Hello,

We sell pool-care products under our own label and want to add a cordless, tracked robotic pool cleaner for private pools. It will be made for us under contract, 30,000 a year. Our customers want to drop it in, leave it alone and find the floor and walls clean.

It works in chlorinated water of 10 to 35 °C, in pools up to 3 m deep, and then dries in the sun. We need at least 11 m³/h of water through the filter. The filter must hold back everything above 200 µm and take 1 kg of wet dirt. Travel should be at least 10 m/min. One charge must last 2.7 hours at an average draw of 60 W. It has to charge from the 29.4 V, 3 A lithium charger that we already stock.

Our shelf bays and cartons limit it to 430 mm long, 400 mm wide and 290 mm high. One person has to carry it, so please stay under 9.5 kg dry. Owners will haul it out while it is still full of water, so the handle must take a 110 N pull. They must be able to empty the dirt at the poolside without tools.

Everything electrical must be sealed to IP68 and withstand 0.5 bar from outside. We will return units to our own workshop for battery changes, so it must come apart and seal again.

Our aim is a price of €170 ex works, with battery and without charger. The contract maker is an injection moulder that assembles by hand. It has no plastic welding and no two-component presses, and it buys in what it can't mould.

Please send us a proposal.

Kind regards,
Product management, pool care

The designer's answer:

## What the pool asks of it

- **Under water** the cleaner must weigh little, or it falls off the wall.
- **At the waterline** its tracks carry the most. With dirt that is up to 9.3 kg, or 91 N. At a friction of 0.6 the tracks can push 55 N, about 27 N each.
- **At the test pressure** of 0.5 bar, the cover over a 119 x 224 mm box opening carries at least 0.05 x 119 x 224 = 1,330 N.
- **At the handle** 110 N passes through handle, shell and chassis.

## Main choices

| Question | Chosen | Alternative | Why it loses |
|---|---|---|---|
| Outlet | Upward, away from the surface being cleaned | To the rear | The jet's 5 N no longer presses on the wall; about 7 N is left |
| Track drive | Gear motor and 3.74:1 wet gears | Motor straight on the axle | 1.5 N m against the 4.3 N m needed |
| Brush drive | Geared from the wheels | Two more motors | 2 x 400 g brings 8.3 kg to 9.1 kg, with two more shaft seals and more cost |
| Sealing | One box for motors, pack and board | Separate pods | More covers to seal, and leads in the water |
| Filter | Basket lifted out from above | Bag under the belly | The owner must turn over 9.3 kg |

## One propeller cleans and holds on

The 57 mm propeller has an 18 mm hub and a 33 mm pitch. At 3,500 rpm and without slip it moves 2,297 mm² x 33 mm x 58.3/s = 15.9 m³/h. I expect about 13 through a clean basket.

At 13 m³/h the jet gives 3.6 kg/s x 1.3 m/s, about 5 N. With suction I estimate 12 N on the wall, against 3.4 N of weight in water. That needs a friction of 0.28, or about 0.45 with drag. This holds for an empty basket: 1 kg of wet sand, twice as dense as water, adds 4.9 N and brings 0.45 up to about 0.86. To climb at 0.6, the suction must raise the 12 N to over 17 N; skirts that reach closer to the floor are to be tried for this. Four foam floats of 114 cm³ provide 4.5 N of lift; without them the weight would more than double.

The motor takes 24 V x 2 A = 48 W and gives 0.1 N m x 367 rad/s = 37 W. The other 11 W leaves through an aluminium mount into the pumped water.

## Tracks and brushes share one torque

| Demand at a driven wheel | N m |
|---|---|
| Track, 27 N x 0.080 m | 2.2 |
| Two brush halves, 2 x 0.3 (estimate) x 3.55 | 2.1 |
| Total | 4.3 |
| Available, 1.5 x 3.74 less a tenth | 5.0 |

The driver limits the wheel to 6.8 N m. The motor then gives 1.5 N m x 1.36 A / 1 A = 2.04 N m, so a pinion tooth carries 2.04 / 0.019 = 107 N. Its root sees 107 / (12 x 2 x 0.31) = 14 MPa, which suits glass-filled PBT.

The track advances 505 mm per wheel turn, so 25 rpm gives 12.6 m/min. Each wheel runs on a 28 mm HDPE bushing. Gear force and track pull alone add up to 107 + 6.8 / 0.080 = 192 N, or 192 / (28 x 20.5) = 0.3 MPa on it.

The brushes sit below and outside the axles, where they reach the floor ahead of and behind the stretch on which the tracks stand. They are split in the middle, because the two tracks turn at different speeds. The front fins move at 2.4 times the track's speed, so they scrub instead of rolling.

## Keeping water out

The box has 3 mm walls of glass-filled PP with ribs and gussets. Welding isn't available, and the workshop must reopen it. So 16 screws, at most 53 mm apart, close it on a 3 mm silicone cord in a 2.3 mm groove, a squeeze of 23%.

Only three shafts pass the wall, each through a lip seal. Motor brackets stand on blind bosses inside. The knob works Hall switches by a magnet, so it needs no opening.

The charger's 29.4 V means seven cells in series. Two strings of 3.5 Ah cells give 25.2 V x 7.0 Ah = 176 Wh; one string would last half as long. Cheaper 3.2 Ah cells of the same size would give 161 Wh, which is 2.69 h at 60 W and leaves no reserve for ageing. The pack lies lowest and keeps the cleaner upright.

## Getting the dirt out

Water enters through a 16 x 170 mm throat, at about 1.3 m/s, and lifts a rubber flap that holds the dirt in afterwards. The basket's 180 µm mesh has 264 cm² of windows. A latch frees the lid, which opens 110°, and the basket lifts straight out. Rubber flaps drain the hull; the rear one empties it as it hangs by its handle.

The latch's pocket drains into the hull through three slots of 2.4 x 3.7 mm. Bare, they would let 27 mm² of unfiltered water past the basket, so a piece of the basket's mesh is glued under them.

Air above the mouth of the pump's duct leaves through a 6 mm hole in the duct, right under the shell's top. A vent in the top itself would let unfiltered water in; this hole only returns filtered water, about 0.2 m³/h. The controller starts the pump 30 s after its electrodes in the hull are wet. Whether that is long enough, and how much air stays, is to be tested.

## Materials and processes

At 30,000 a year moulds pay for nearly every piece. Walls are drafted about 1°, and side features are grouped so that a few slides free them.

| Pieces | Material | Process |
|---|---|---|
| Chassis, shell, deck, grille, knob, lid panel, side plates, wheel covers, duct | ASA, for sun | Injection moulding |
| Handle, grip liner | PC-ABS | Injection moulding |
| Lid, light guide | PC | Injection moulding |
| Wheels, latch, roller plugs | Acetal | Injection moulding |
| Pinions, brush gears, wheel discs, knob spindle | PBT-GF30, little swelling | Injection moulding |
| Wheel bushings | HDPE | Injection moulding |
| Propeller, hinge arms | PA6-GF30 | Injection moulding |
| Motor box and cover | PP-GF30 | Injection moulding |
| Basket and cover | PP | Injection moulding, basket over its mesh |
| Tracks; brush sleeves | TPU; TPE | Injection moulding |
| Flaps, skirts; box gasket, socket cap | EPDM; silicone | Pressed |
| Floats, basket gasket | Closed-cell foam | Expanded in a mould |
| Roller tubes | Aluminium 6063 | Sawn profile, anodised |
| Pump mount | Aluminium 6061 | Turned, drilled, anodised |
| Motor brackets; battery strap | Galvanised; stainless steel | Stamped |
| Mesh; battery pad | Polyester; foam | Die cut |
| Main board; latch and detent springs | FR4; stainless steel | Reflowed; coiled |

Without two-component presses, the soft sleeves are separate pieces that slide onto hexagonal tubes.

## Bought parts and leads

Motors, pack, seals, gear bushes, connectors, relief valve and stainless fasteners are bought. The valve opens outward at 0.3 bar if a cell gasses. One lead lies outside the box, from charging socket to a sealed plug. Five pins under the duct keep its slack out of the propeller. No lead crosses a moving joint.

## Assembly and service

1. Fit the drives and pack in the box, and the pump and board on its cover. Close it and pressure-test it alone.
2. Add propeller and duct.
3. Fit bushes, flaps and floats to the chassis, then the box; the pinions line it up.
4. Fit brushes, wheels, tracks, side plates and covers.
5. Glue the drain mesh into the shell, build the shell with its deck, basket, lid and handle aside, plug in its lead and fix it with six screws.
6. Screw in the outlet grille.

For service the shell comes off first, with the running gear in place.

## Check against the brief

| Target | Verdict |
|---|---|
| 430 x 400 x 290 mm | Met: 388 x 355 x 259, over fins, tracks, covers and knob |
| 9.5 kg | To be tested; about 8.3 kg expected |
| 11 m³/h | To be tested; about 13 expected |
| 200 µm | Not yet met: the mesh is 180 µm, but some water leaks past the basket |
| 1 kg of dirt | To be tested |
| 10 m/min | Met: 12.6 at 25 rpm; the motor's 110 rpm / 3.74 gives up to 29 |
| 2.7 h at 60 W | To be tested: 25.2 x 7.0 / 60 = 2.94 h when new, a reserve of 9% for ageing and cold; the pump's 48 W leaves only 12 W for tracks and brushes. By my estimate the brushes alone take 2 x 2.1 N m x 2.6 rad/s = 11 W, before motor losses and travel, so the real draw passes 60 W unless brushes or pump are changed to need less. The run time at 60 W in 10 °C water and the real draw are to be measured |
| 29.4 V, 3 A charger | To be tested: seven cells in series suit it, but the diode that keeps the socket's pins dead takes a little of the voltage, and so of the charge; if that costs too much run time, a FET must replace it |
| Walls; 3 m depth | Walls not yet met with 1 kg of wet sand in the basket, see the suction above; the rest is to be tested |
| IP68, 0.5 bar | To be tested |
| 110 N at the handle | To be tested, through all screws |
| Chlorine, 10 to 35 °C, sun | To be tested; the handle's PC-ABS and the lid's PC need UV-stabilised grades |
| Emptying without tools | Met: latch, lid, basket and its snap-on cover have no screws to undo |
| Reopening the box | It opens by screws and has a loose gasket; sealing again is to be tested |
| No welding or two-component moulding | Met |
| €170 | Not costed; served by four equal wheel sets, geared brushes and lip seals. Quotes for bought parts, moulding and assembly must settle it before moulds are ordered |

I accept these weak spots, except where I name a change:

- Slick tiles may not give a friction of 0.45, and air trapped in the hull would upset the weight in water. If a test on wet tiles fails, the floats must grow: 100 cm³ more foam lifts 1 N and brings 0.45 down to about 0.37, but trapped air then matters more.
- The box's rear wall stands just under 3 mm from the pump motor. I estimate that it bows by 1.2 mm at 3.5 m, so by about 1.8 mm at 0.5 bar, which is to be tested.
- Gaps at the basket's rim, openings in the shell's top round the duct, the knob's spindle and the light guide, the slots for the side plates' hooks and the bare seam between shell and chassis let some unfiltered water reach the pump, so the 200 µm are missed. The rim must widen over the slots that the basket's jaws pass and needs a soft gasket; the other openings, the slots and the seam need seals. The gasket's room under the rim and a seal that lets the spindle turn have to be worked out. Whether the shut lid can press this gasket as well as the throat's, and what still passes the pinions' bushes, is to be tested.
- The gears run open in pool water. How fast sand wears them stays open; if a wear test fails, they need a shroud.
- The pump has no speed sensor, so only its current reveals a blockage.
- Clearing the propeller takes a screwdriver.

The model that follows doesn't have the wider rim, its gasket and the seals yet. Please don't release it for production before they are in and the suction, the power draw and the cost are settled. The floats change only if the tile test calls for it.

design.py (build123d, millimetres) builds the pieces and their assembly, and ends with product, the parts list, where each made piece names the folder of its shop programs. Its other words: bodies: what moves as one, the first standing still; joins: how the copies of a body hold; joints: a tree, each at 0 in the pose drawn; after: joints that move first; holds_by: the pair that keeps a setting, or hand, or load; stops: copies that meet at the end of a range; couples: gears, screws, belts and cables; followers: pushed along until they touch; rolls: how it runs on the floor; springs: their two ends; cables: drawn only; order: each copy with the way it comes from, and how far; show: about six seconds of the product at work; comes_out: pulls right out; along: threaded on before the wire is fixed; limbs: a latch, tab or flap that bends as part of its piece; yearly: how many are made in a year; spec: the ratings, loads, sizes and flows of such a product; drives: what moves each axis; tools: tool points with their payload. Part 1 of 3:

FILE: design.py
"""Cordless tracked pool cleaner. The handle end, the front, points to -x; its left side is -y."""
import functools
import math

from build123d import *


FRONT, REAR = -1, 1
DRAFT = 1  # degrees, on walls
FINE_DRAFT = 0.6  # on ribs, teeth and bores
WALL = 2.5  # shell, handle, deck
PILOT = {2.9: 2.3, 3.5: 2.7, 4.2: 3.3}  # cored holes for thread-forming screws
CLEAR = {2.9: 3.2, 3: 3.4, 3.5: 3.9, 4: 4.4, 4.2: 4.6}
BOSS = {2.9: 6.5, 3.5: 7.5, 4.2: 8.5}
SNAP_ROOM = 0.2  # a barb passes its catch by this much

# Tracks. Sizes that end in _Y are distances from the centre plane.
AXLE_X, AXLE_Z = 104, 88.5
TRACK_Y, TRACK_W = 145.5, 30  # width
TRACK_SEAT_R, TRACK_BAND = 78.5, 4
LUGS, LUG_H, LUG_ROOT, LUG_WAIST, LUG_TIP, LUG_END = 64, 6, 6.4, 3.6, 2.6, 3  # their flanks flare into the band
RIM_TEETH, RIM_TOOTH_H, RIM_W = 68, 2.5, 21  # the teeth end at the cover's skirt, which keeps the track 1.4 clear of the side plate
TRACK_TEETH = 124  # 68 round the wheels, 28 along each run
TRACK_STRETCH = 0.6  # the rims stand this much over the track's seat and so keep it taut

# Wheels and their covers
WHEEL_Y, WHEEL_W = 144.5, 25
WHEEL_WEB, WEB_T = 16.5, 3  # from the inner face
HUB_D, HUB_L, HUB_BORE = 34, 20.5, 28.3
WHEEL_TURN = {FRONT: 0, REAR: 4 * 360 / RIM_TEETH}
COVER_Y, COVER_R, COVER_WALL = 177.5, 78, 2.2
PETALS, PETAL_DEPTH, PETAL_CORNER_R, GROOVE_DEPTH, MOUTH_BLEND, FLOOR_BLEND = 5, 5, 4, 2.4, 1.5, 2
PETAL_MOUTH = [(12.5, 0), (15, 3), (27, 12.5), (43, 19), (56, 18.2), (65.5, 14), (67.5, 0)]  # radius, half width
PETAL_FLOOR = [(26.5, 0), (27.3, 4.5), (33, 11.5), (44, 15), (53, 14), (58.5, 11), (60.5, 0)]
GROOVE_MOUTH = [(19, 1.2), (44, 4.2), (63, 7.5)]
GROOVE_FLOOR = [(29, 0.5), (45, 1.8), (59.5, 4.2)]
COVER_HOOK_R, HOOK_W, HOOK_T, BARB, COVER_HOOK_TIP = 61, 10, 1.4, 0.8, 2.3  # the tips pass the gears by 1.5 at full end float
STUB_D, STUB_Y, COLLAR_Y = 22, 165, 142

# Side plates
PLATE_Y, PLATE_L, PLATE_H, PLATE_DEPTH, PLATE_GAP_R = 175, 120, 155, 7.4, 81
PLATE_WAIST, PLATE_SCOOP_R, PLATE_RIDGE_BLEND, PLATE_LIP_BLEND = 41, 136, 10, 1.2
PLATE_TUBES = [(x, z) for x in (-15, 15) for z in (-24, 24)]  # about the plate's middle
PLATE_HOOK_Z, PLATE_SPIGOT = 27, 8
PLATE_HOOK_WALL, PLATE_HOOK_L = 3.25, 6.6  # the chassis' drafted wall at the lower hook; how far the hooks pass its outer face

# Wet gears
MODULE, BACKLASH, GEAR_W = 2, 0.4, 12
RING_TEETH, PINION_TEETH, BRUSH_TEETH = 71, 19, 20
PINION_ANGLE, BRUSH_ANGLE = 50, {FRONT: 45, REAR: 25}  # above the horizontal; outward from straight down
GEAR_Y, GEAR_BOSS_Y = 144.3, 143
BUSH_BORE, BUSH_OD, BUSH_L, BUSH_FLANGE = 16, 18, 12, 24
PINION_REACH = MODULE * (RING_TEETH - PINION_TEETH) / 2
BRUSH_REACH = MODULE * (RING_TEETH - BRUSH_TEETH) / 2
PINION_X = -AXLE_X + PINION_REACH * math.cos(math.radians(PINION_ANGLE))
PINION_Z = AXLE_Z + PINION_REACH * math.sin(math.radians(PINION_ANGLE))
ROLLER = {end: (end * (AXLE_X + BRUSH_REACH * math.sin(math.radians(a))), AXLE_Z - BRUSH_REACH * math.cos(math.radians(a))) for end, a in BRUSH_ANGLE.items()}

# Brush rollers
FIN_BEND = 2  # in use the cleaner stands on its stretched tracks, and the floor bends the soft fins back by this much
FIN_DROP = FIN_BEND + TRACK_STRETCH  # of the straight fins' tips under the slack tracks' tread, from which all heights are given
ROLLER_R = {end: round(z + FIN_DROP, 1) for end, (x, z) in ROLLER.items()}
FINS, SLEEVE_D, SLEEVES = {FRONT: 26, REAR: 18}, 51, 4
TUBE_AF, TUBE_WALL, TUBE_Y, TUBE_L = 40, 2, 2.5, 123.6  # leaves each roller 0.7 of end float between the cheeks
PLUG_FLANGE, PLUG_L = 2, 20
DRIVE_AF, DRIVE_L = 13.2, 13
ROD_D, ROD_L = 8, 70

# Chassis
CHASSIS_WALL, CHASSIS_Y, CHASSIS_X = 3, 132, {FRONT: 160, REAR: 154}
BELLY_Z, SEAM_Z, HOOD_GAP, CHEEK_R = 14, 150, 3, 16
SHELF_Z = {end: z + ROLLER_R[end] + HOOD_GAP + CHASSIS_WALL for end, (x, z) in ROLLER.items()}
THROAT_X, THROAT_W, THROAT_L, THROAT_Z = 54, 16, 170, 92.5
WELLS, WELL_Z = [(-126, -28), (-126, 28)], 171  # the shell's front screws, reached through the hand hole; where it stands on their posts
BELLY_RIBS, BELLY_RIB_PITCH = 6, 36
FLANK_SCREWS = [(x, y) for x in (30, 79) for y in (-137, 137)]  # reached from below, between chassis and track
DRAIN_W, DRAIN_Z, DRAIN_H, DRAIN_PLUG_Z = 56, 21, 20, 49
DRAIN_PLUGS, REAR_DRAIN_Z = (-20, 0, 20), 128
SKIRT_X, SKIRT_PLUGS, SKIRT_Z = (34, 70), (-90, -45, 0, 45, 90), 5
PLUG_HOLE = 4
FLOAT_SIZE, FLOAT_RIB_Y, FLOAT_SINK = (33, 86, 46), 26, 8  # four floats of 114 cm3 leave 3.4 N of weight in water, between the axles
FLOAT_SEATS = [(x, side * y, z, turn) for x, y, z, turn in ((-137, 80, SHELF_Z[FRONT], 0), (30, 109, 49, 90)) for side in (-1, 1)]

# Body: each crease is a row of points (x, y, z) from the centre line round to the lid's joint.
SPLIT_X, TOP_Z = 12, 214
FRONT_CREASES = [
    [(-175, 0, 153), (-174, 60, 153), (-170, 108, 153.5), (-162, 131, 159), (-137, 140.5, 177.5), (-108, 142, 190), (-60, 142, 193.5), (SPLIT_X, 142, 194)],
    [(-168, 0, 162), (-167, 58, 162), (-163, 104, 163), (-154, 126, 170), (-135, 134.5, 190), (-109, 137, 200.5), (-60, 137, 204), (SPLIT_X, 137, 205)],
    [(-161, 0, 172), (-160, 56, 172), (-156, 99, 173), (-147, 119, 182), (-131, 128, 202), (-108, 131.5, 210), (-60, 132, 212), (SPLIT_X, 132, 212)],
]
SHELL_TOP = [(-128, 0), (-128, 52), (-127, 90), (-125, 108), (-119, 121), (-103, 127), (-60, 128), (SPLIT_X, 128)]
REAR_CREASES = [
    [(166, 0, 166), (165, 60, 166), (163, 105, 168), (156, 129, 174), (134, 140, 184), (102, 142, 190.5), (60, 142, 193.5), (SPLIT_X, 142, 194)],
    [(165, 0, 173), (164, 58, 173), (161, 102, 175), (153, 124, 181), (131, 134.5, 192), (99, 137, 200), (58, 137, 204), (SPLIT_X, 137, 205)],
    [(163, 0, 180), (162, 56, 180), (158, 98, 182), (149, 118, 188), (128, 128.5, 199), (95, 131.5, 208), (55, 132, 211.5), (SPLIT_X, 132, 212)],
]
LID_CREASES = [
    [(156, 0, 192), (154, 44, 192.5), (148, 76, 195.5), (136, 93, 203), (116, 100, 214.5), (88, 102, 225.5), (52, 102, 232), (SPLIT_X, 102, 235)],
    [(148, 0, 203), (146, 39, 203.5), (140, 66, 204.5), (129, 80, 209), (111, 86, 218), (86, 88, 227.5), (51, 88, 233.5), (SPLIT_X, 88, 236)],
    [(140, 0, 214.5), (138, 35, 215), (133, 59, 216), (123, 73, 219.5), (107, 80, 225.5), (84, 82, 233), (50, 82, 239.5), (SPLIT_X, 82, 243)],
    [(116, 0, 226), (115, 20, 226.5), (111, 35, 227.5), (104, 45, 230), (93, 52, 233.5), (76, 55, 238), (48, 55, 243), (SPLIT_X, 55, 245.5)],
]
SILL = [(0, 188), (67, 187.5), (102, 184.5), (137, 176), (158, 165.5), (175, 153)]  # x, z of the lid's lower edge
TOWER_Y, BAY_GAP = 56, 0.6  # housing round the pump's duct; play of the basket in its bay

# Handle
HANDLE_Z, RAIL_Z, RAIL_X, SLOT_Y = 237, 246.5, -90, 58
HANDLE_FOOT = [(-164, 0), (-162, 42), (-153, 82), (-139, 111), (-121, 124.5), (-100, 129), (-60, 129.5), (SPLIT_X, 129.5)]
HANDLE_TOP = [(-157, 0), (-155, 36), (-146, 68), (-133, 88), (-116, 98), (-97, 101.5), (-60, 102), (SPLIT_X, 102)]
HAND_HOLE_X, HAND_HOLE_Y, HAND_HOLE_R = (-141, -95), 83, (185, 24, 9, 8)  # radii: front, its corners, rear corners, into the slot
GRIP_X, GRIP_Z, HAND_HOLE_BLEND = -136, 219, 2
GRIP_SCREWS = [(-150.5, 14), (-150.5, -14), (-143.5, 60), (-143.5, -60)]
HANDLE_SCREWS = [(x, s * y) for x, y in ((-111, 96), (-60, 97), (-4, 97)) for s in (-1, 1)]
HANDLE_PAD_Z = TOP_Z - 4
HANDLE_VENT_X, VENT_D = -149, 2.5
SCOOP_X, SCOOP_Y, SCOOP_Z, SCOOP_SLOPE, SCOOP_DRAFT = -106, 72, 185, 17, 8  # finger room in the shell: 33 behind the bar, 37 under it, 25 over the pod

# Deck, grille, knob, charging socket
DECK_Z, DECK_NOSE, DECK_NOSE_R, DECK_CORNER_R, TONGUE_R = 241, -104, 150, 20, 42
DECK_SCREWS = [(x, s * y) for x, y in ((-72, 42), (-2, 47)) for s in (-1, 1)]
PUMP_X, GRILLE_D, GRILLE_H, VANES = -13, 70, 5.5, 12
GRILLE_EAR, GRILLE_EAR_Z, GRILLE_EAR_T = 42, 236, 2.3  # sunk in the deck and screwed from above, so that the propeller can be cleared
GRILLE_EARS = [(PUMP_X + GRILLE_EAR * math.cos(math.radians(a)), GRILLE_EAR * math.sin(math.radians(a))) for a in (-115, 115)]
KNOB_X, KNOB_D, KNOB_H, KNOB_RIBS = -74, 31, 10.5, 24
SPINDLE_D, SPINDLE_SHOULDER, DETENT_R, BALL_D = 9, 226, 10, 4
MAGNET_R, MAGNET_D, MAGNET_H = 13, 8, 4
LAMP = (-95, -24)
POD_X, POD_W, POD_Z, POD_BLEND, SOCKET_Z = -155, 36, 191, 2.5, 180

# Lid, hinges, latch
LID_WALL, OPENING_X, OPENING_Y, OPENING_R = 2.8, 122, 60, 38
PANEL = [(0, 241.5), (66, 235.5), (130, 216.5)]  # x, z of the sunken centre
PANEL_WALL = 2.3
PANEL_EARS, EAR_W, EAR_T = [(70, 226), (96, 219)], 18, 3  # x and seat height
POCKET_X, POCKET_Y, POCKET_Z, PADDLE_X, PADDLE_W = (78, 94), 22, 218, (89, 111), 24
HINGE_X, HINGE_Z, HINGE_Y, LID_SWING = -6, 236, 72, 110
ARM_W, ARM_T, ARM_R, ARM_SEAT_Z, ARM_SCREWS = 12, 6.4, 25, 230, (32, 48)
ARM_STOP_Z, TRUNNION_D, TRUNNION_Y = 243, 3.7, 9.2
LATCH_X, LATCH_Z, LATCH_SWING, CATCH_X, CATCH_Z = 143, 195.5, 14, 149, 166
CATCH_TEETH, CATCH_T, CATCH_RAKE = (-8, 0, 8), 2.4, 0.25  # raked square to the latch's pin, so that a pull doesn't open it
LATCH_SPRING_X, LATCH_SPRING_Z, LATCH_SPRING_L = 117, 205, 12
DRAIN_MESH = (8.6, 24)  # glued under the floor of the latch's pocket, over its drains

# Sealed box
BOX_WALL, BOX_X, BOX_Y, BOX_Z, TRAY_Z = 3, (-104, 15), 112, 167, 106
SUMP_X, SUMP_Y, SUMP_Z = (-62, 13), 87, 35
FLANGE_W, FLANGE_T, GASKET_D, GASKET_OUT = 14, 4.5, 3, 3.6
BOX_RIBS, BOX_RIB_T, BOX_RIB_H, BOX_RIB_DEEPEST_Z = (-75, -25, 25, 75), 3.8, 10, 65  # up the rear wall, against the water's pressure; their thickness under the flange
FRONT_GUSSETS, SIDE_GUSSETS, GUSSET_T, GUSSET_H, FRONT_GUSSET_L = (-80, -25, 25, 80), (-55, -30), 2.2, 40, 33  # under the tray: they keep the drive shafts in line with their bushes at depth
BOX_FEET = [(x, y) for x in (-54, 3) for y in (-72, 72)]
BOX_SCREWS = [(x, y) for x in (BOX_X[0] - 10, BOX_X[1] + 10) for y in (-100, -50, 0, 50, 100)] + [(x, s * (BOX_Y + 10)) for x in (-98, -45, 8) for s in (-1, 1)]
DECK_OF_BOX = BOX_Z + BOX_WALL
MOTOR_Y, MOTOR_D, MOTOR_L, MOTOR_PCD, SHAFT_D, SHAFT_L, SHAFT_FLAT = 107.6, 36, 97, 28, 8, 20, 7
MOTOR_PILOT, PILOT_H = 22, 2.5
DRIVE_SEAL_D, DRIVE_SEAL_W, DRIVE_SEAL_Y = 16, 5, 113.2  # lip seal 8 x 16 x 5, and the shoulder that it is pressed down to
BRACKET_T, BRACKET_BEND, BRACKET_W, BRACKET_LEG, BRACKET_R = 1.21, 1.5, 60, 35, 2  # holds a gear motor from inside, so that no screw passes the wall
BRACKET_FOOT, BRACKET_FOOT_W, BRACKET_DROP, BRACKET_SCREW = 14, 10, 10, 8.5  # feet: length, width, depth under the shaft; their screws, from the motor's face
PUMP_SEAL_D, PUMP_SEAL_W = 19, 7  # lip seal 8 x 19 x 7; its bore takes the motor's centring boss too
MOUNT_D, MOUNT_T, MOUNT_SEAT, MOUNT_PCD, MOUNT_RING = 68, 3, 4, 61, (50, 2)  # the pump's metal mount; heights from the motor's face; bore and cord of its O-ring
MOUNT_BOSS_D, MOUNT_BOSS_H, MOUNT_LIP, MOUNT_MOUTH = 23, 11, 1.2, 15  # the seal stops on the lip
MOUNT_CHAMFER, MOUNT_LEAD = 0.5, (0.4, 1)  # of the spigot; of the seal's bore, wide and deep
PUMP_D, PUMP_L, PUMP_PCD, PUMP_SHOULDER, PUMP_SHAFT_D = 46, 72, 38, 192, 6
PROP_D, PROP_PITCH, PROP_HUB, BLADES = 57, 33, 18, 3
BLADE_T, BLADE_PROFILE = 2.4, (0.35, 0.75, 0.95, 1, 0.9, 0.8, 0.65, 0.5, 0.35)  # a streamlined section: shares of its thickness at even steps from nose to tail
DUCT_BORE, DUCT_Z, DUCT_EAR = 59, (186, 241), 46
AIR_HOLE_D = 6  # in the duct, right under the shell's top
DUCT_EARS = [(PUMP_X + DUCT_EAR * math.cos(math.radians(a)), DUCT_EAR * math.sin(math.radians(a))) for a in (60, 120, 240, 300)]
GUARD_PIN_D, GUARD_R, GUARD_ANGLES = 3.5, 38, (90, 150, 180, 210, 270)  # pins under the duct's bell, which keep the charging lead out of the propeller
CELL_D, PACK_L, PACK_X = 18.8, 140, -20  # the pack lifts out behind the gear motors
PACK_W, PACK_H = 3 * CELL_D, (1 + math.sqrt(3)) * CELL_D
STRAP_W, STRAP_T, STRAP_SCREW_Y, STRAP_FOOT_Z, PAD_L, PAD_T = 20, 0.91, 79, 45, 120, 2
BOARD_X, BOARD_Z, BOARD_SIZE, BOARD_CORNER, BOARD_T = -71.5, 160, (60, 180), 3, 1.6
BOARD_HOLES = [(x, y) for x in (-25, 25) for y in (-62, 62)]
SOCKET_X, SOCKET_Y = -48, {"electrodes": -78, "battery": -46, "left motor": -22, "right motor": 22, "pump": 46, "charger": 78}  # the board's plugs
BOX_SOCKET, RELIEF_VALVE = (-26, 86), (-1, -86)
ELECTRODES, ELECTRODE_Z = [(-26, -86), (-26, -62)], 180  # on towers above all ribs, one each side of a rib, so that no puddle or film joins them
COVER_RIBS = [(side * y, high) for side in (-1, 1) for y, high in ((52, 9.5), (72, 6.5), (101, 6.5))]  # the two beside the pump carry the wide middle field
COVER_DRAINS = (-108, -86, -62, 0, 62, 86, 108)
GUIDE_SCREW = (LAMP[0], LAMP[1] - 12)

# Filter basket
BASKET_X, BASKET_Y, BASKET_Z, BASKET_R = (35, 130), 112, (96.5, 188), 18
BASKET_WALL, BASKET_RIM, MESH_T, MESH_CORNER, INLET_H = 2.2, 3, 0.2, 2, 10
FLAP_PLUGS, FLAP_PLUG_X, FLAP_FOLD, FLAP_SWING = (-72, -24, 24, 72), 41.6, 3.5, 70  # hinged at the front wall, it opens as wide as the throat toward the basket's middle
TAB_Y, TAB_W, TAB_T, TAB_Z = 112.5, 26, 2, 211  # latch tabs on the basket's ends; the cover's lugs pass through them, so that the load pulls straight
LUG_W, LUG_Z, LUG_REACH = 12, 206, 1.7
SPINE_W, BASKET_GRIP = 14, (30, 90)
LONG_WINDOWS, SHORT_WINDOWS, WINDOW_Z = (4, 40, 45), (2, 20, 28), (112, 178)  # count, width, pitch
GUIDE_T, GUIDE_Z, JAW_H = 1.6, 148, 4  # ribs of the chassis, which jaws on the basket's ends slide down
BASKET_MID = sum(BASKET_X) / 2
RIM_Z, GASKET_SQUEEZE, GASKET_SKIRT = BASKET_Z[1] - 2.5, 1.8, 4  # the basket hangs by its rim and presses its foam gasket by a third


# Features that several pieces share. Each acts on the piece that is being built.

def lean(height, draft=DRAFT):
    return abs(height) * math.tan(math.radians(draft))


def polar(r, degrees, about=(0, 0)):
    return (about[0] + r * math.cos(math.radians(degrees)), about[1] + r * math.sin(math.radians(degrees)))


def flank(side):
    """The plane of one side of the chassis: sketch x is the product's x on the left, sketch y is up, offsets go outward."""
    return Plane((0, 0, 0), (-side, 0, 0), (0, side, 0))


def oblong(x0, x1, y0, y1, r=0, inset=0):
    with BuildSketch() as outline:
        with Locations(((x0 + x1) / 2, (y0 + y1) / 2)):
            if r:
                RectangleRounded(x1 - x0 - 2 * inset, y1 - y0 - 2 * inset, r - inset)
            else:
                Rectangle(x1 - x0 - 2 * inset, y1 - y0 - 2 * inset)
    return outline.sketch


def figure(points):
    return Face(Wire.make_polygon([Vector(*p) for p in points]))


def narrowed(points, inset):
    """The figure through those points, counter-clockwise, with every side moved inward."""
    loop = [Vector(*p) for p in points]
    normals = [Vector(a.Y - b.Y, b.X - a.X).normalized() for a, b in zip(loop, loop[1:] + loop[:1])]
    return figure([p + (m + n) * (inset / (1 + m.dot(n))) for p, m, n in zip(loop, normals[-1:] + normals, normals)])


def between(first, z0, second, z1, on=Plane.XY):
    """The ruled solid between two outlines."""
    wires = [(on.offset(z).location * outline).faces()[0].outer_wire() for outline, z in ((first, z0), (second, z1))]
    return Solid.make_loft(wires, ruled=True)


def slab(x0, x1, y0, y1, z0, z1, r=0, draft=DRAFT, on=Plane.XY, mode=Mode.ADD):
    """A drafted block that has its sizes at z0 and narrows toward z1."""
    add(between(oblong(x0, x1, y0, y1, r), z0, oblong(x0, x1, y0, y1, r, lean(z1 - z0, draft)), z1, on), mode=mode)


def posts(spots, z0, z1, d, draft=FINE_DRAFT, on=Plane.XY, mode=Mode.ADD):
    """Round posts, d across at z1 and thicker toward z0."""
    solids = []
    for spot in spots:
        root = Plane(on.from_local_coords((*spot, z0)), on.x_dir, on.z_dir * math.copysign(1, z1 - z0))
        solids.append(Solid.make_cone(d / 2 + lean(z1 - z0, draft), d / 2, abs(z1 - z0), root) if draft else Solid.make_cylinder(d / 2, abs(z1 - z0), root))
    add(solids, mode=mode)


def holes(spots, z0, z1, d, draft=0, lead=0, on=Plane.XY):
    """Cored holes that open at z0, with a lead-in there."""
    posts(spots, z0, z1, d, draft, on, Mode.SUBTRACT)
    if lead:
        posts(spots, z0, z0 + math.copysign(lead + 0.1, z1 - z0), d + 2 * lean(z1 - z0, draft) - 0.2, 45, on, Mode.SUBTRACT)


def pilots(spots, z0, z1, screw, on=Plane.XY):
    """Drafted holes for thread-forming screws, open at z0."""
    holes(spots, z0, z1, PILOT[screw] + 0.1 - 2 * lean(z1 - z0, FINE_DRAFT), FINE_DRAFT, 0.4, on)


def turned(profile, at=(0, 0), mode=Mode.ADD):
    """A profile of (radius, z) revolved about an upright axis."""
    add(Pos(*at) * Solid.revolve(Plane.XZ.location * figure(profile), 360, Axis.Z), mode=mode)


def edges_at(z):
    """The edges of the piece that lie flat at that height."""
    return edges().filter_by(lambda edge: all(abs((edge @ t).Z - z) < 0.02 for t in (0, 0.3, 0.6, 1)))


def across(profile, y0, y1):
    """A side outline in (x, z), drawn across the product."""
    return Solid.extrude(Plane.XZ.offset(-y0).location * (figure(profile) if isinstance(profile, list) else profile).faces()[0], (0, y1 - y0, 0))


def under(curve, drop=0):
    """All that lies under a side line that is lowered by drop."""
    points = [Vector(x, z - drop) for x, z in curve]
    line = Edge.make_spline(points) if len(points) > 3 else Edge.make_three_point_arc(*points)
    foot = Wire.make_polygon([points[-1], (points[-1].X, 0), (points[0].X, 0), points[0]], close=False)
    return across(Face(Wire([line, *foot.edges()])), -200, 200)


def ahead_of(x):
    """All that lies ahead of the drafted joint face that is at x at the height of the sill."""
    return across([(-250, 0), (x + lean(SILL[0][1]), 0), (x - lean(300 - SILL[0][1]), 300), (-250, 300)], -200, 200)


def behind(x):
    return across([(250, 0), (x - lean(SILL[0][1]), 0), (x + lean(300 - SILL[0][1]), 300), (250, 300)], -200, 200)


def hexagon(across_flats, flat_at=0):
    return figure([polar(across_flats / math.sqrt(3), flat_at + 30 + 60 * k) for k in range(6)])


def d_shape(d, over_flat):
    with BuildSketch() as outline:
        Circle(d / 2)
        with Locations((over_flat, 0)):
            Rectangle(d, d, mode=Mode.SUBTRACT)
    return outline.sketch


def gear_outline(teeth, root, tip, thickness, first=0):
    """Involute teeth at 20 degrees, of that thickness on the pitch circle."""
    pitch, pressure = MODULE * teeth / 2, math.radians(20)
    base = pitch * math.cos(pressure)
    involute = lambda angle: math.tan(angle) - angle
    half = lambda r: math.degrees(thickness / 2 / pitch + involute(pressure) - involute(math.acos(min(base / r, 1))))
    radii, edges = (root, pitch, tip), []
    for k in range(teeth):
        mid = first + k * 360 / teeth
        rising, falling = ([polar(r, mid + way * half(r)) for r in radii[::-way]] for way in (-1, 1))
        edges += [Edge.make_three_point_arc(*rising), Edge.make_line(rising[-1], falling[0]), Edge.make_three_point_arc(*falling)]
        edges.append(Edge.make_line(falling[-1], polar(root, mid + 360 / teeth - half(root))))
    return Face(Wire(edges))


def hook(root, catch, tip, shoulder=None):
    """A snap arm that stands on x = 0, z = root, with its barb toward +x at z = catch; over a shoulder it is as thick as the barb."""
    front = [(0, shoulder), (BARB, shoulder), (BARB + lean(root - shoulder, FINE_DRAFT), root)] if shoulder else [(0, root)]
    profile = [(-HOOK_T - lean(root - tip, FINE_DRAFT), root), (-HOOK_T, tip), (-0.4, tip), (BARB, catch - 0.6), (BARB, catch), (0, catch), *front]
    return across(profile, -HOOK_W / 2, HOOK_W / 2) & between(oblong(-9, 9, -HOOK_W / 2, HOOK_W / 2, inset=0.01), root + 0.01, oblong(-9, 9, -HOOK_W / 2, HOOK_W / 2, inset=lean(root - tip, FINE_DRAFT)), tip - 0.01)


def rubber_plugs(spots, z, grip):
    """Barbed stalks that are pulled through a wall."""
    r = PLUG_HOLE / 2
    for spot in spots:
        turned([(0, z), (r, z), (r, z + grip), (r + 0.7, z + grip), (r + 0.7, z + grip + 0.8), (r - 0.8, z + grip + 3.5), (0, z + grip + 3.5)], spot)


# The body's skin: ruled bands between its creases.

def level(plan, z, grow=0):
    """A plan outline as a flat row, moved outward by grow."""
    row = [Vector(p[0], p[1], z) for p in plan]
    return [p + out * grow for p, out in zip(row, outward(row))]


def outward(row):
    way = math.copysign(1, row[0].X)
    along = [(b - a) for a, b in zip(row, row[2:])]
    return [Vector(way, 0, 0), *(Vector(way * t.Y, -way * t.X, 0).normalized() for t in along), Vector(0, 1, 0)]


def inset(rows, wall):
    """The rows one wall further in; the first and the last stay flat."""
    if not wall:
        return rows
    moved = []
    for k, row in enumerate(rows):
        way, new = math.copysign(1, row[0].X), []
        for i, p in enumerate(row):
            along = Vector(0, 1, 0) if i == 0 else Vector(-way, 0, 0) if i == len(row) - 1 else row[i + 1] - row[i - 1]
            normals = [(along.cross(rows[j + 1][i] - rows[j][i]) * way).normalized() for j in (k - 1, k) if 0 <= j < len(rows) - 1]
            if len(normals) == 2:
                new.append(p - (normals[0] + normals[1]) * (wall / (1 + normals[0].dot(normals[1]))))
            else:
                flat = Vector(normals[0].X, normals[0].Y, 0)
                new.append(p - flat * (wall / flat.length ** 2))
        moved.append(new)
    return moved


def eased(rows, radius):
    """Each crease rounded over about that radius."""
    out = [rows[0]]
    for before, row, after in zip(rows, rows[1:], rows[2:]):
        down = [(a - p) * min(radius / (a - p).length, 0.3) for a, p in zip(before, row)]
        up = [(a - p) * min(radius / (a - p).length, 0.3) for a, p in zip(after, row)]
        out += [[p + d for p, d in zip(row, down)], [p + (d + u) / 4 for p, d, u in zip(row, down, up)], [p + u for p, u in zip(row, up)]]
    return out + [rows[-1]]


STATIONS = [0, 55, 100, 125, 152, 183, 228, 290]  # run of a crease at each of its points


def horseshoe(row):
    points = [Vector(p.X, -p.Y, p.Z) for p in row[:0:-1]] + list(row)
    rate = (row[-1].X - row[-2].X) / (STATIONS[-1] - STATIONS[-2])
    return Edge.make_spline(points, [Vector(-rate, 0, 0), Vector(rate, 0, 0)], parameters=[-s for s in STATIONS[:0:-1]] + STATIONS, scale=False)


def skin(rows, rear_rows=None):
    """The solid through those rows; without rear rows it ends flat at the lid's joint."""
    wires = []
    for k, row in enumerate(rows):
        front = horseshoe(row)
        wires.append(Wire([front, horseshoe(rear_rows[k]) if rear_rows else Edge.make_line(front @ 1, front @ 0)]))
    return Solid.make_loft(wires, ruled=True)


def skirt(creases, z):
    """The row at which the skirt under the lowest crease reaches z."""
    row = [Vector(*p) for p in creases[0]]
    return [Vector(p.X, p.Y, z) + out * lean(p.Z - z) for p, out in zip(row, outward(row))]


def rows_of(creases):
    return [[Vector(*p) for p in crease] for crease in creases]


def bay(grow, z0, z1, draft=-DRAFT, mode=Mode.ADD):
    """The basket's plan, that much larger."""
    slab(BASKET_X[0] - grow, BASKET_X[1] + grow, -BASKET_Y - grow, BASKET_Y + grow, z0, z1, BASKET_R + grow, draft, mode=mode)


def scoop(wall):
    """The finger room under the handle, that wall larger, with the wells of two screws. Its floor drains to the front."""
    floor = Plane((SCOOP_X, 0, SCOOP_Z)).rotated((0, -SCOOP_SLOPE, 0)).offset(-wall)
    plan = lambda z: oblong(-220, SCOOP_X, -SCOOP_Y, SCOOP_Y, 24, math.tan(math.radians(SCOOP_DRAFT)) * (TOP_Z - z) - wall)
    with BuildPart() as room:
        add(between(plan(140), 140, plan(TOP_Z + 12), TOP_Z + 12))
        split(bisect_by=floor)
        fillet(room.faces().sort_by(Axis.Z)[0].edges(), 5 + wall)
        posts(WELLS, SCOOP_Z, WELL_Z + WALL - wall, 8.8 + 2 * wall, DRAFT)
    return room.part


@functools.cache
def shell_body(wall=0):
    """The shell as one solid, or its room at that wall. With chassis and basket it closes the chamber that the pump draws from."""
    foot = SEAM_Z - 4 * wall
    rear_top = [(x - 12, y * 0.9) for x, y, z in REAR_CREASES[-1][:-1]] + [SHELL_TOP[-1]]
    halves = [inset([skirt(creases, foot), *rows_of(creases), level(top, TOP_Z), level(top, TOP_Z + 9, -19)], wall) for creases, top in ((FRONT_CREASES, SHELL_TOP), (REAR_CREASES, rear_top))]
    if wall:
        halves = [rows[:4] + [[a + (b - a) * ((TOP_Z + 4 - a.Z) / (b.Z - a.Z)) for a, b in zip(rows[3], rows[4])]] for rows in halves]
    with BuildPart() as steps:  # behind the joint it steps down to the lid's sill
        add(ahead_of(SPLIT_X - 1 - wall) + under(SILL, wall * 1.08))
        slab(0, BASKET_X[0], wall - TOWER_Y, TOWER_Y - wall, RIM_Z - 5, TOP_Z + 5)
        bay(BASKET_RIM + 1.5 - wall, RIM_Z - wall, SEAM_Z)  # ledge for the basket's rim
        bay(BASKET_RIM + 0.8 + wall, RIM_Z - wall, TOP_Z + 9, mode=Mode.SUBTRACT)
        for y in (-HINGE_Y, HINGE_Y):  # pockets of the hinge arms
            half = ARM_W / 2 + 0.25 + wall
            slab(HINGE_X - 8 - wall, SPLIT_X + 9, y - half, y + half, HINGE_Z - ARM_R - ARM_T / 2 - 0.6 - wall, TOP_Z + 9, draft=-DRAFT, mode=Mode.SUBTRACT)
        half = PADDLE_W / 2 + 0.6 + wall  # pocket of the latch's hook
        slab(CATCH_X - 13.7 - wall, CATCH_X + 3.4 + wall, -half, half, CATCH_Z - 7.5 - wall, RIM_Z + 5, draft=-DRAFT, mode=Mode.SUBTRACT)
    with BuildPart() as pod:  # of the charging socket
        slab(POD_X + wall, SCOOP_X + 12, wall - POD_W / 2, POD_W / 2 - wall, SOCKET_Z - 16, POD_Z - wall, 6 - wall, 1.5)
        if not wall:
            fillet(edges_at(POD_Z), POD_BLEND)
    with BuildPart() as body:
        add(skin(*(rows if wall else eased(rows[:5], 1.5) for rows in halves)))
        if wall:
            split(bisect_by=Plane.XY.offset(TOP_Z - wall), keep=Keep.BOTTOM)
        add(scoop(wall), mode=Mode.SUBTRACT)
        add(pod.part)
        add(steps.part, mode=Mode.INTERSECT)
    return body.part


def hinge_ribs(z0, z1):
    for y in (-HINGE_Y, HINGE_Y):
        for side in (-1, 1):
            mid = y + side * (ARM_W / 2 + 1.6)
            slab(HINGE_X - 7, HINGE_X + 7, mid - 1.15, mid + 1.15, z0, z1, draft=FINE_DRAFT)


def catch_windows():
    """Where the steel that forms the catch's teeth passes the pocket's floor; they drain it too."""
    profile = [(CATCH_X, SEAM_Z), (CATCH_X + 3.7, SEAM_Z), (CATCH_X + 3.7, CATCH_Z + 3.7 * CATCH_RAKE), (CATCH_X, CATCH_Z)]
    return [across(profile, y - CATCH_T / 2, y + CATCH_T / 2) for y in CATCH_TEETH]


def make_shell():
    ramp = [(CATCH_X + x, CATCH_Z + z) for x, z in ((0, 0), (4.5, 4.5 * CATCH_RAKE), (9, -1.5), (8.7, 11), (0.05, 2.5))]
    with BuildPart() as tooth:  # its ramp leads the hook in
        add(across(ramp, -CATCH_T, CATCH_T))
        slab(CATCH_X - 5, CATCH_X + 15, -CATCH_T / 2, CATCH_T / 2, CATCH_Z - 2, CATCH_Z + 12, draft=FINE_DRAFT, mode=Mode.INTERSECT)
    with BuildPart() as room:
        add(shell_body(WALL))
        for x, y in FLANK_SCREWS:
            slab(x - 4, x + 4, *sorted((y - math.copysign(4, y), y + math.copysign(12, y))), SEAM_Z, 215, 3, -FINE_DRAFT, mode=Mode.SUBTRACT)
    with BuildPart() as shell:
        add(shell_body())
        add(room.part, mode=Mode.SUBTRACT)
        holes(WELLS, WELL_Z + WALL, WELL_Z, CLEAR[4.2])
        pilots(FLANK_SCREWS, SEAM_Z, SEAM_Z + 33, 4.2)
        bay(BAY_GAP, RIM_Z - 4, RIM_Z + 1, 0, Mode.SUBTRACT)
        slab(BASKET_MID - 4.2, BASKET_MID + 4.2, -BASKET_Y - JAW_H - 0.6, BASKET_Y + JAW_H + 0.6, RIM_Z - 4, RIM_Z + 5, draft=0, mode=Mode.SUBTRACT)  # ways of the basket's jaws
        add([Pos(0, y) * tooth.part for y in CATCH_TEETH])
        add(catch_windows(), mode=Mode.SUBTRACT)
        for spot, d in (((PUMP_X, 0), DUCT_BORE + 5.8), ((KNOB_X, 0), 14), (LAMP, 5)):  # close ways through the top
            holes([spot], TOP_Z - WALL, TOP_Z + 1, d, lead=1)
        hinge_ribs(TOP_Z - 1, HINGE_Z - 2.05)  # the hinge arms' trunnions lie on these
        posts(HANDLE_SCREWS, TOP_Z - 1, HANDLE_PAD_Z, 14, 10)  # pads that spread the handle's pull
        holes(HANDLE_SCREWS, TOP_Z, HANDLE_PAD_Z, CLEAR[3.5])
        holes(DECK_SCREWS, TOP_Z, TOP_Z - WALL - 1, CLEAR[2.9])
        posts([(0, SOCKET_Z)], POD_X + 1.5, POD_X - 0.3, 16, on=Plane.YZ)  # seats of the charging socket's nut and of its square flange
        slab(POD_X + 1.5, POD_X + 4.6, -9.4, 9.4, SOCKET_Z - 8, POD_Z - 1, draft=0)
        slab(POD_X + 3.2, POD_X + 5, -7.8, 7.8, SOCKET_Z - 9, SOCKET_Z + 8, draft=0, mode=Mode.SUBTRACT)
        holes([(0, SOCKET_Z)], POD_X - 2, POD_X + 5, 10.2, on=Plane.YZ)
    return shell.part


def hand_hole(grow):
    """The opening for the fingers, which runs on as the slot for the deck."""
    (front, rear), half = HAND_HOLE_X, HAND_HOLE_Y + grow
    with BuildSketch() as outline:
        with Locations((front + HAND_HOLE_R[0], 0)):
            Circle(HAND_HOLE_R[0] + grow)
        add(oblong(front - 10, rear + grow, -half, half), mode=Mode.INTERSECT)
        add(oblong(rear - 5, 40, -SLOT_Y - grow, SLOT_Y + grow))
        corners = outline.vertices().filter_by(lambda v: v.X < 0)
        rounded = [(corners.sort_by(Axis.X)[:2], HAND_HOLE_R[1] + grow)]
        rounded += [(corners.filter_by(lambda v: abs(v.X - rear - grow) + abs(abs(v.Y) - y) < 0.01), r) for y, r in ((half, HAND_HOLE_R[2] + grow), (SLOT_Y + grow, HAND_HOLE_R[3] - grow))]
        for spots, r in rounded:
            fillet([outline.vertices().sort_by_distance(tuple(spot))[0] for spot in spots], r)
    return outline.sketch


@functools.cache
def handle_body(wall=0):
    """The handle's loop and arms as one solid, or their room at that wall."""
    if wall:
        foot, top = inset([level(HANDLE_FOOT, TOP_Z + 1.5), level(HANDLE_TOP, HANDLE_Z)], wall)
        rows = [[a + (b - a) * ((z - a.Z) / (b.Z - a.Z)) for a, b in zip(foot, top)] for z in (TOP_Z - 3, HANDLE_Z - wall)]
    else:
        rows = eased([level(HANDLE_FOOT, TOP_Z, 0.1), level(HANDLE_FOOT, TOP_Z + 1.5), level(HANDLE_TOP, HANDLE_Z - 0.4), level(HANDLE_TOP, HANDLE_Z, -5)], 2.5)
    with BuildPart() as rail:
        with BuildSketch(Plane.XZ):
            with BuildLine():
                ramp = Spline((RAIL_X - 6, HANDLE_Z - 3 - wall), (RAIL_X + 22, RAIL_Z - 3 - wall), (RAIL_X + 52, RAIL_Z - wall), tangents=((1, 0.5), (1, 0)))
                Polyline(ramp @ 1, (20, RAIL_Z - wall), (20, HANDLE_Z - 6 - wall), (RAIL_X - 6, HANDLE_Z - 6 - wall), ramp @ 0)
            make_face()
        extrude(amount=100, both=True)
        with BuildSketch(Plane.YZ):
            Polygon(*[(s * (y - wall * 1.1), z - wall / 2) for s in (1, -1) for y, z in ((91, HANDLE_Z - 8), (82, RAIL_Z - 3), (79, RAIL_Z - 0.8), (74, RAIL_Z + 0.3), (70, RAIL_Z + 3))[::s]], align=None)
        extrude(amount=120, both=True, mode=Mode.INTERSECT)
    hole = between(hand_hole(wall - 0.7), TOP_Z - 5, hand_hole(wall + 0.1), RAIL_Z + 2)
    with BuildPart() as body:
        add(skin(rows))
        add(hole, mode=Mode.SUBTRACT)
        if not wall:
            fillet(edges_at(HANDLE_Z).filter_by(lambda edge: edge.distance_to(hole) < 0.01 and edge.center().X < SPLIT_X - 1 and edge.length < 200), HAND_HOLE_BLEND)
        add(rail.part - hole)
        add(ahead_of(SPLIT_X - 1 - wall), mode=Mode.INTERSECT)
    return body.part


def grip_step():
    """Under the bar the handle is cut back for the grip liner."""
    return [(-200, TOP_Z - 10), (-200, GRIP_Z), (GRIP_X, GRIP_Z), (GRIP_X + 16, TOP_Z), (GRIP_X + 16, TOP_Z - 10)]


def make_handle():
    with BuildPart() as ribs:
        hinge_ribs(RAIL_Z, HINGE_Z - 2)
        for y in (-HINGE_Y, HINGE_Y):  # seats of the trunnions
            add(across([(HINGE_X - 2.2, HINGE_Z - 3), (HINGE_X + 2.2, HINGE_Z - 3), (HINGE_X + 2.05, HINGE_Z + 2.05), (HINGE_X - 2.05, HINGE_Z + 2.05)], y - TRUNNION_Y - 1, y + TRUNNION_Y + 1), mode=Mode.SUBTRACT)
    with BuildPart() as room:
        add(handle_body(WALL))
        posts(HANDLE_SCREWS, RAIL_Z, TOP_Z, BOSS[3.5], mode=Mode.SUBTRACT)
        posts(GRIP_SCREWS, RAIL_Z, GRIP_Z - 1, 6, mode=Mode.SUBTRACT)
        add(ribs.part, mode=Mode.SUBTRACT)
    with BuildPart() as handle:
        add(handle_body())
        add(room.part, mode=Mode.SUBTRACT)
        add(across(grip_step(), -150, 150), mode=Mode.SUBTRACT)
        pilots(HANDLE_SCREWS, TOP_Z, HANDLE_Z - 4, 3.5)
        pilots(GRIP_SCREWS, GRIP_Z, HANDLE_Z - 4, 2.9)
        holes([(HANDLE_VENT_X, 0)], HANDLE_Z + 1, HANDLE_Z - 4, VENT_D)  # lets the air out
        for y in (-HINGE_Y, HINGE_Y):  # slots of the hinge arms; their tops stop the lid
            slab(SPLIT_X - 6, SPLIT_X + 3, y - ARM_W / 2 - 0.9, y + ARM_W / 2 + 0.9, TOP_Z - 1, ARM_STOP_Z, mode=Mode.SUBTRACT)
    return handle.part


def make_grip_liner():  # closes the bar from below
    with BuildPart() as liner:
        add(skin([level(HANDLE_FOOT, GRIP_Z - 3, -4.2), level(HANDLE_FOOT, GRIP_Z - 1.4, -2), level(HANDLE_FOOT, GRIP_Z, -1.4)]))
        add(between(hand_hole(1.6), GRIP_Z - 3.5, hand_hole(-0.7), GRIP_Z + 0.5), mode=Mode.SUBTRACT)
        slab(GRIP_X - 1, 60, -160, 160, GRIP_Z - 4, GRIP_Z + 1, draft=3, mode=Mode.SUBTRACT)
        holes(GRIP_SCREWS, GRIP_Z + 1, GRIP_Z - 4, CLEAR[2.9])
        holes(GRIP_SCREWS, GRIP_Z - 4, GRIP_Z - 1.6, 6.2)
    return liner.part


def deck_plan(inset):
    half, rear = SLOT_Y - 1.2 - inset, SPLIT_X - 1.2 - inset
    with BuildSketch() as plan:
        with Locations((DECK_NOSE + DECK_NOSE_R, 0)):
            Circle(DECK_NOSE_R - inset)
        add(oblong(DECK_NOSE - 1, rear, -half, half), mode=Mode.INTERSECT)
        fillet(plan.vertices().sort_by(Axis.X)[:2], DECK_CORNER_R - inset)
        with Locations((PUMP_X, 0)):
            Circle(TONGUE_R - inset)
    return plan.sketch


def deck_body(wall=0):
    with BuildPart() as body:
        add(between(deck_plan(wall), TOP_Z - wall, deck_plan(wall + 0.7), DECK_Z - wall))
        if not wall:
            fillet(body.faces().sort_by(Axis.Z)[-1].edges(), 2.5)
    return body.part


def grille_ears(grow):
    """The plan of the grille's ears, about the pump's axis."""
    with BuildSketch() as plan:
        for x, y in GRILLE_EARS:
            bearing = math.degrees(math.atan2(y, x - PUMP_X))
            with Locations(polar(GRILLE_EAR - 5, bearing)):
                SlotCenterToCenter(10, 8 + 2 * grow, rotation=bearing)
    return plan.sketch


def ear_blocks(grow, z0, z1):
    """Both ears, that much larger at z0, widening upward to z1."""
    return [Pos(PUMP_X, 0) * between(low, z0, high, z1) for low, high in zip(grille_ears(grow).faces(), grille_ears(grow + lean(z1 - z0)).faces())]


def make_deck_trim():
    detent = [(KNOB_X - DETENT_R, 0)]
    with BuildPart() as deck:
        add(deck_body())
        add(deck_body(WALL - 0.3), mode=Mode.SUBTRACT)
        posts(DECK_SCREWS, DECK_Z - 1, TOP_Z, BOSS[2.9])
        pilots(DECK_SCREWS, TOP_Z, DECK_Z - 4, 2.9)
        add(ear_blocks(2.2, GRILLE_EAR_Z - 2.2, DECK_Z - 1))  # pockets of the grille's ears
        add(ear_blocks(0.2, GRILLE_EAR_Z, DECK_Z + 1), mode=Mode.SUBTRACT)
        posts(GRILLE_EARS, GRILLE_EAR_Z - 1, GRILLE_EAR_Z - 9, BOSS[2.9])
        pilots(GRILLE_EARS, GRILLE_EAR_Z, GRILLE_EAR_Z - 9, 2.9)
        posts([(KNOB_X, 0)], DECK_Z - 1, SPINDLE_SHOULDER + 0.2, SPINDLE_D + 4.6)  # bearing of the knob
        posts(detent, DECK_Z - 1, DECK_Z - 13, BALL_D + 3.6)
        holes([(KNOB_X, 0)], SPINDLE_SHOULDER + 0.2, DECK_Z + 1, SPINDLE_D + 0.25, FINE_DRAFT, 0.5)
        holes(detent, DECK_Z, DECK_Z - 11, BALL_D + 0.25)
        holes([(PUMP_X, 0)], DECK_Z + 1, GRILLE_EAR_Z - 3, GRILLE_D + 0.5)
        holes([LAMP], DECK_Z + 1, DECK_Z - 4, 3.6)
    return deck.part


def make_grille():
    r, top = GRILLE_D / 2, DECK_Z + GRILLE_H
    with BuildPart() as grille:
        turned([(r - 2.3, GRILLE_EAR_Z), (r + 0.1, GRILLE_EAR_Z), (r - 0.1, top - 2.6), (r - 0.8, top - 1), (r - 2.4, top), (r - 5.2, top), (r - 5.1, top - 2.5), (r - 2.6, top - 3)])
        for ring in (12.5, 21.5):
            turned([(ring - 0.8, top - 4), (ring + 0.8, top - 4), (ring + 0.7, top - 0.6), (ring - 0.7, top - 0.6)])
        posts([(0, 0)], top - 4, top - 0.6, 9, 2)
        vane = between(oblong(3, r - 2, -0.85, 0.85), top - 4, oblong(3, r - 2, -0.75, 0.75), top - 1)
        add([Rot(0, 0, k * 360 / VANES) * vane for k in range(VANES)])
        with BuildSketch(Plane.XY.offset(GRILLE_EAR_Z)):  # ears
            add(grille_ears(0))
            Circle(r - 1, mode=Mode.SUBTRACT)
        extrude(amount=GRILLE_EAR_T)
        holes([(x - PUMP_X, y) for x, y in GRILLE_EARS], GRILLE_EAR_Z, DECK_Z, CLEAR[2.9])
    return grille.part


def make_knob():
    r = KNOB_D / 2
    with BuildPart() as knob:
        posts([(0, 0)], 0, KNOB_H, KNOB_D - 1.8, 1.5)
        fillet(knob.edges().sort_by(Axis.Z)[-1], 1.2)
        posts([polar(r - 1.1, k * 360 / KNOB_RIBS) for k in range(KNOB_RIBS)], 0, KNOB_H - 1, 1.8, 1.5)
        slab(-1.6, 1.6, -r + 3, r - 3, KNOB_H - 1, KNOB_H + 4, 1.2, 3)  # pointer
        holes([(0, 0)], 0, KNOB_H - 2.2, KNOB_D - 5.6, DRAFT)
        turned([(DETENT_R - 1.2, KNOB_H - 2), (DETENT_R - 1.1, 0), (DETENT_R + 1.1, 0), (DETENT_R + 1.2, KNOB_H - 2)])  # track of the detent ball
        notch = across([(-2.6, -0.2), (2.6, -0.2), (0, 1.6)], DETENT_R - 2, DETENT_R + 2)
        add([Rot(0, 0, 90 * k) * notch for k in range(4)], mode=Mode.SUBTRACT)
        posts([(0, 0)], KNOB_H - 2, 0, SPINDLE_D + 3)
        add(between(d_shape(SPINDLE_D + 0.1, SPINDLE_D - 1.4), 0, d_shape(SPINDLE_D + 0.1, SPINDLE_D - 1.4), 3), mode=Mode.SUBTRACT)
        pilots([(0, 0)], 3, KNOB_H - 0.5, 2.9)
    return knob.part


def make_knob_spindle():
    foot, seat = DECK_OF_BOX + 1, DECK_Z + 0.4
    with BuildPart() as spindle:
        turned([(0, foot), (MAGNET_R + 6, foot), (MAGNET_R + 6, foot + 2), (7, foot + 2), (6.4, SPINDLE_SHOULDER), (SPINDLE_D / 2 + 0.15, SPINDLE_SHOULDER), (SPINDLE_D / 2, seat), (0, seat)])
        add(between(d_shape(SPINDLE_D, SPINDLE_D - 1.5), seat, d_shape(SPINDLE_D, SPINDLE_D - 1.5), seat + 3))
        posts([(-MAGNET_R, 0)], foot + 1, foot + MAGNET_H + 1.6, MAGNET_D + 3.4, DRAFT)
        holes([(-MAGNET_R, 0)], foot, foot + MAGNET_H, MAGNET_D + 0.15, FINE_DRAFT, 0.3)
        turned([(0, foot), (4.8, foot), (4.2, SPINDLE_SHOULDER - 3), (3.1, SPINDLE_SHOULDER - 2), (2.9, seat - 0.5), (0, seat - 0.5)], mode=Mode.SUBTRACT)
        holes([(0, 0)], seat + 3, seat - 1, CLEAR[2.9])
    return spindle.part


def opening(inset):
    return oblong(-60, OPENING_X, -OPENING_Y, OPENING_Y, OPENING_R, inset)


@functools.cache
def lid_body(wall=0):
    """The lid as one solid, or its room at that wall. The flat end above the rim falls away with the opening."""
    chimney = [(x * 0.8 + SPLIT_X * 0.2, y * 0.5) for x, y, z in LID_CREASES[-1]]
    rows = inset([skirt(REAR_CREASES, SEAM_Z - wall), *rows_of(REAR_CREASES + LID_CREASES), level(chimney, RAIL_Z + 3)], wall)
    if wall:
        rows[-1] = level(chimney, RAIL_Z + 3 - wall)
    return skin(rows if wall else eased(rows[:-1], 1.6) + rows[-1:])


def lid_bosses():
    """Where each pair of bosses stands, and the height of its seat."""
    return [([(x, -HINGE_Y), (x, HINGE_Y)], z) for x, z in [*((x, ARM_SEAT_Z) for x in ARM_SCREWS), *PANEL_EARS]]


def make_lid():
    with BuildPart() as collar:
        add(between(opening(-LID_WALL + 0.9), 200, opening(-LID_WALL - 0.3), 260))
        add(under(PANEL, 4), mode=Mode.SUBTRACT)
    with BuildPart() as room:
        add(lid_body(LID_WALL))
        add(collar.part, mode=Mode.SUBTRACT)
        for spots, z in lid_bosses():
            posts(spots, 255, z, BOSS[2.9], mode=Mode.SUBTRACT)
    with BuildPart() as lid:
        add(lid_body())
        add(behind(SPLIT_X + 0.6), mode=Mode.INTERSECT)
        add(room.part, mode=Mode.SUBTRACT)
        add(under(SILL), mode=Mode.SUBTRACT)
        add(between(opening(0.7), 200, opening(-0.5), 260), mode=Mode.SUBTRACT)
        for spots, z in lid_bosses():
            pilots(spots, z, z + 8.5, 2.9)
    return lid.part

LATCH_CHEEK = [(98, 226.5), (120.8, 219), (121.1, 212), (126, 211), (LATCH_X - 4, LATCH_Z + 10), (LATCH_X + 3.5, LATCH_Z + 2.5), (LATCH_X + 4.2, LATCH_Z - 1.5), (LATCH_X + 2, LATCH_Z - 4.2), (LATCH_X - 3, LATCH_Z - 4), (112, 207)]


def ear_edge(x):
    """How far out the leg of an ear stands under the panel."""
    return 52 if x > OPENING_X - OPENING_R else 55


def make_lid_panel():
    with BuildPart() as inside:  # all that hangs under the face
        slab(POCKET_X[0] - 2.2, POCKET_X[1] + 2.2, -POCKET_Y - 2.2, POCKET_Y + 2.2, POCKET_Z - 2.2, 245, 5, -2)
        for x, z in PANEL_EARS:
            edge = ear_edge(x)
            for side in (-1, 1):
                slab(x - EAR_W / 2, x + EAR_W / 2, *sorted((side * (edge - EAR_T), side * edge)), z - EAR_T, 245, draft=-FINE_DRAFT)
        posts([(LATCH_SPRING_X, 0)], 230, LATCH_SPRING_Z + LATCH_SPRING_L, 7.5)
        posts([(LATCH_SPRING_X, 0)], 230, LATCH_SPRING_Z + LATCH_SPRING_L - 2.2, 4.2)
        add(under(PANEL, 1), mode=Mode.INTERSECT)
    with BuildPart() as cheek:
        add(across(LATCH_CHEEK, 5, 25))
        slab(80, 160, PADDLE_W / 2 + 0.4, PADDLE_W / 2 + 3.4, 230, 188, draft=FINE_DRAFT, mode=Mode.INTERSECT)
        holes([(LATCH_X, LATCH_Z)], 0, -30, 3, on=Plane.XZ)
    with BuildPart() as panel:
        add(between(opening(0.9), 200, opening(1.5), 260))
        add(under(PANEL), mode=Mode.INTERSECT)
        add(under(PANEL, PANEL_WALL), mode=Mode.SUBTRACT)
        add(behind(SPLIT_X + 0.8), mode=Mode.INTERSECT)
        holes([(PUMP_X, 0)], 250, 230, 2 * TONGUE_R + 1.6, DRAFT)
        add([inside.part, cheek.part, cheek.part.mirror(Plane.XZ)])
        for x, z in PANEL_EARS:
            edge = ear_edge(x)
            for side in (-1, 1):
                slab(x - EAR_W / 2, x + EAR_W / 2, *sorted((side * (edge - 1), side * (HINGE_Y + 5))), z - EAR_T, z, draft=0)
            holes([(x, -HINGE_Y), (x, HINGE_Y)], z, z - EAR_T, CLEAR[2.9])
        slab(*POCKET_X, -POCKET_Y, POCKET_Y, POCKET_Z, 245, 3, -2, mode=Mode.SUBTRACT)  # finger recess
        slab(PADDLE_X[0] - 0.4, PADDLE_X[1] + 0.4, -PADDLE_W / 2 - 0.3, PADDLE_W / 2 + 0.3, POCKET_Z - 3, 240, draft=-FINE_DRAFT, mode=Mode.SUBTRACT)
        slab(LATCH_X - 8, LATCH_X - 4.5, -PADDLE_W / 2 - 2, PADDLE_W / 2 + 2, LATCH_Z + 7, LATCH_Z + 9.8, draft=0)  # stop of the latch's tail
    return panel.part


def make_latch():  # drawn about its pin
    x0, x1 = PADDLE_X
    lever = [(x0, 229.3), (x0, 227), (98.6, 224.4), (105, 204.6), (112, 202.2), (121, 202), (127, 198.8), (LATCH_X - 2, LATCH_Z - 1)]
    leg = [(LATCH_X + 1.5, CATCH_Z - 6), (LATCH_X + 3.6, CATCH_Z - 6.5), (CATCH_X + 2.6, CATCH_Z - 0.8), *((CATCH_X + x, CATCH_Z - 0.3 + x * CATCH_RAKE) for x in (2.6, -2.2)), (LATCH_X + 1.3, LATCH_Z)]
    tail = [(LATCH_X - 2.3, LATCH_Z + 8.5), (LATCH_X - 4.5, LATCH_Z + 8.5), (LATCH_X - 4.5, LATCH_Z + 3.4)]
    back = [(128, 201.8), (LATCH_SPRING_X + 4.6, LATCH_SPRING_Z), (LATCH_SPRING_X - 4.4, LATCH_SPRING_Z), (107.4, 207), (101.8, 223.4), (x1 - 2.4, 221.3), (x1, 223.2), (100, 226.5)]
    outline = [(x - LATCH_X, z - LATCH_Z) for x, z in lever + leg + tail + back]
    with BuildPart() as latch:
        add(between(narrowed(outline, 0), 0, narrowed(outline, lean(PADDLE_W / 2, FINE_DRAFT)), PADDLE_W / 2, Plane.XZ))
        posts([(0, 0)], 0, PADDLE_W / 2, 7.8, on=Plane.XZ)
        mirror(about=Plane.XZ)
        posts([(LATCH_SPRING_X - LATCH_X, 0)], LATCH_SPRING_Z - LATCH_Z - 1, LATCH_SPRING_Z - LATCH_Z + 2, 3.8, 4)
        for side in (-1, 1):
            holes([(0, 0)], side * PADDLE_W / 2, 0, 3.15, FINE_DRAFT, on=Plane.XZ)
    return latch.part


def arm_outline(inset):
    stop = Vector(SPLIT_X - 1 - lean(ARM_STOP_Z - SILL[0][1]) - HINGE_X, ARM_STOP_Z - HINGE_Z)
    start = math.degrees(math.atan2(stop.Y, stop.X) - math.asin(ARM_T / 2 / stop.length)) - LID_SWING
    seat, toe, half = ARM_SEAT_Z - HINGE_Z - inset, ARM_SCREWS[1] + 5 - HINGE_X - inset, ARM_T / 2 - inset
    sole = seat - ARM_T + 2 * inset
    with BuildSketch() as outline:
        Circle(ARM_R + half)
        Circle(ARM_R - half, mode=Mode.SUBTRACT)
        Polygon((0, seat), polar(40, start), (40, -40), (40, seat), align=None, mode=Mode.INTERSECT)
        with Locations(polar(ARM_R / 2, start)):
            SlotCenterToCenter(ARM_R, 2 * half, rotation=start)
        Polygon((ARM_R - 1.5, seat), (ARM_R - 2.5, sole), (toe, sole), (toe, seat), align=None)
    return outline.sketch


def make_hinge_arm():  # a swan neck, cored out from both sides, drawn about its trunnions
    seat, screws = ARM_SEAT_Z - HINGE_Z, [(x - HINGE_X, 0) for x in ARM_SCREWS]
    with BuildPart() as coring:
        add(between(arm_outline(2.2), 2, arm_outline(2.1), ARM_W / 2 + 1, Plane.XZ))
        holes([(0, 0)], 1, ARM_W, TRUNNION_D + 1, DRAFT, on=Plane.XZ)
        for x, y in screws:
            slab(x - 3, x + 3, seat - ARM_T, seat, 1, ARM_W, on=Plane.XZ, mode=Mode.SUBTRACT)
        slab(screws[1][0], screws[1][0] + 9, seat - ARM_T, seat, 1, ARM_W, on=Plane.XZ, mode=Mode.SUBTRACT)
    with BuildPart() as arm:
        add(between(arm_outline(0), 0, arm_outline(lean(ARM_W / 2, FINE_DRAFT)), ARM_W / 2, Plane.XZ))
        add(coring.part, mode=Mode.SUBTRACT)
        posts([(0, 0)], ARM_W / 2 - 1, TRUNNION_Y, TRUNNION_D, on=Plane.XZ)
        mirror(about=Plane.XZ)
        holes(screws, seat + 1, seat - ARM_T - 1, CLEAR[2.9])
    return arm.part


# Tracks, wheels and rollers. Each but the idle plug is drawn with z pointing outward, away from the centre plane.

def round_track(r, share):
    """The place that share of the way round the track at radius r, with y pointing outward."""
    run, bend = 2 * AXLE_X, math.pi * r
    half, s = divmod(share * 2 * (run + bend) + AXLE_X, run + bend)
    if s < run:
        place = Pos(s - AXLE_X, r)
    else:
        place = Pos(AXLE_X, 0) * Rot(0, 0, -math.degrees((s - run) / r)) * Pos(0, r)
    return Rot(0, 0, 180 * half) * place
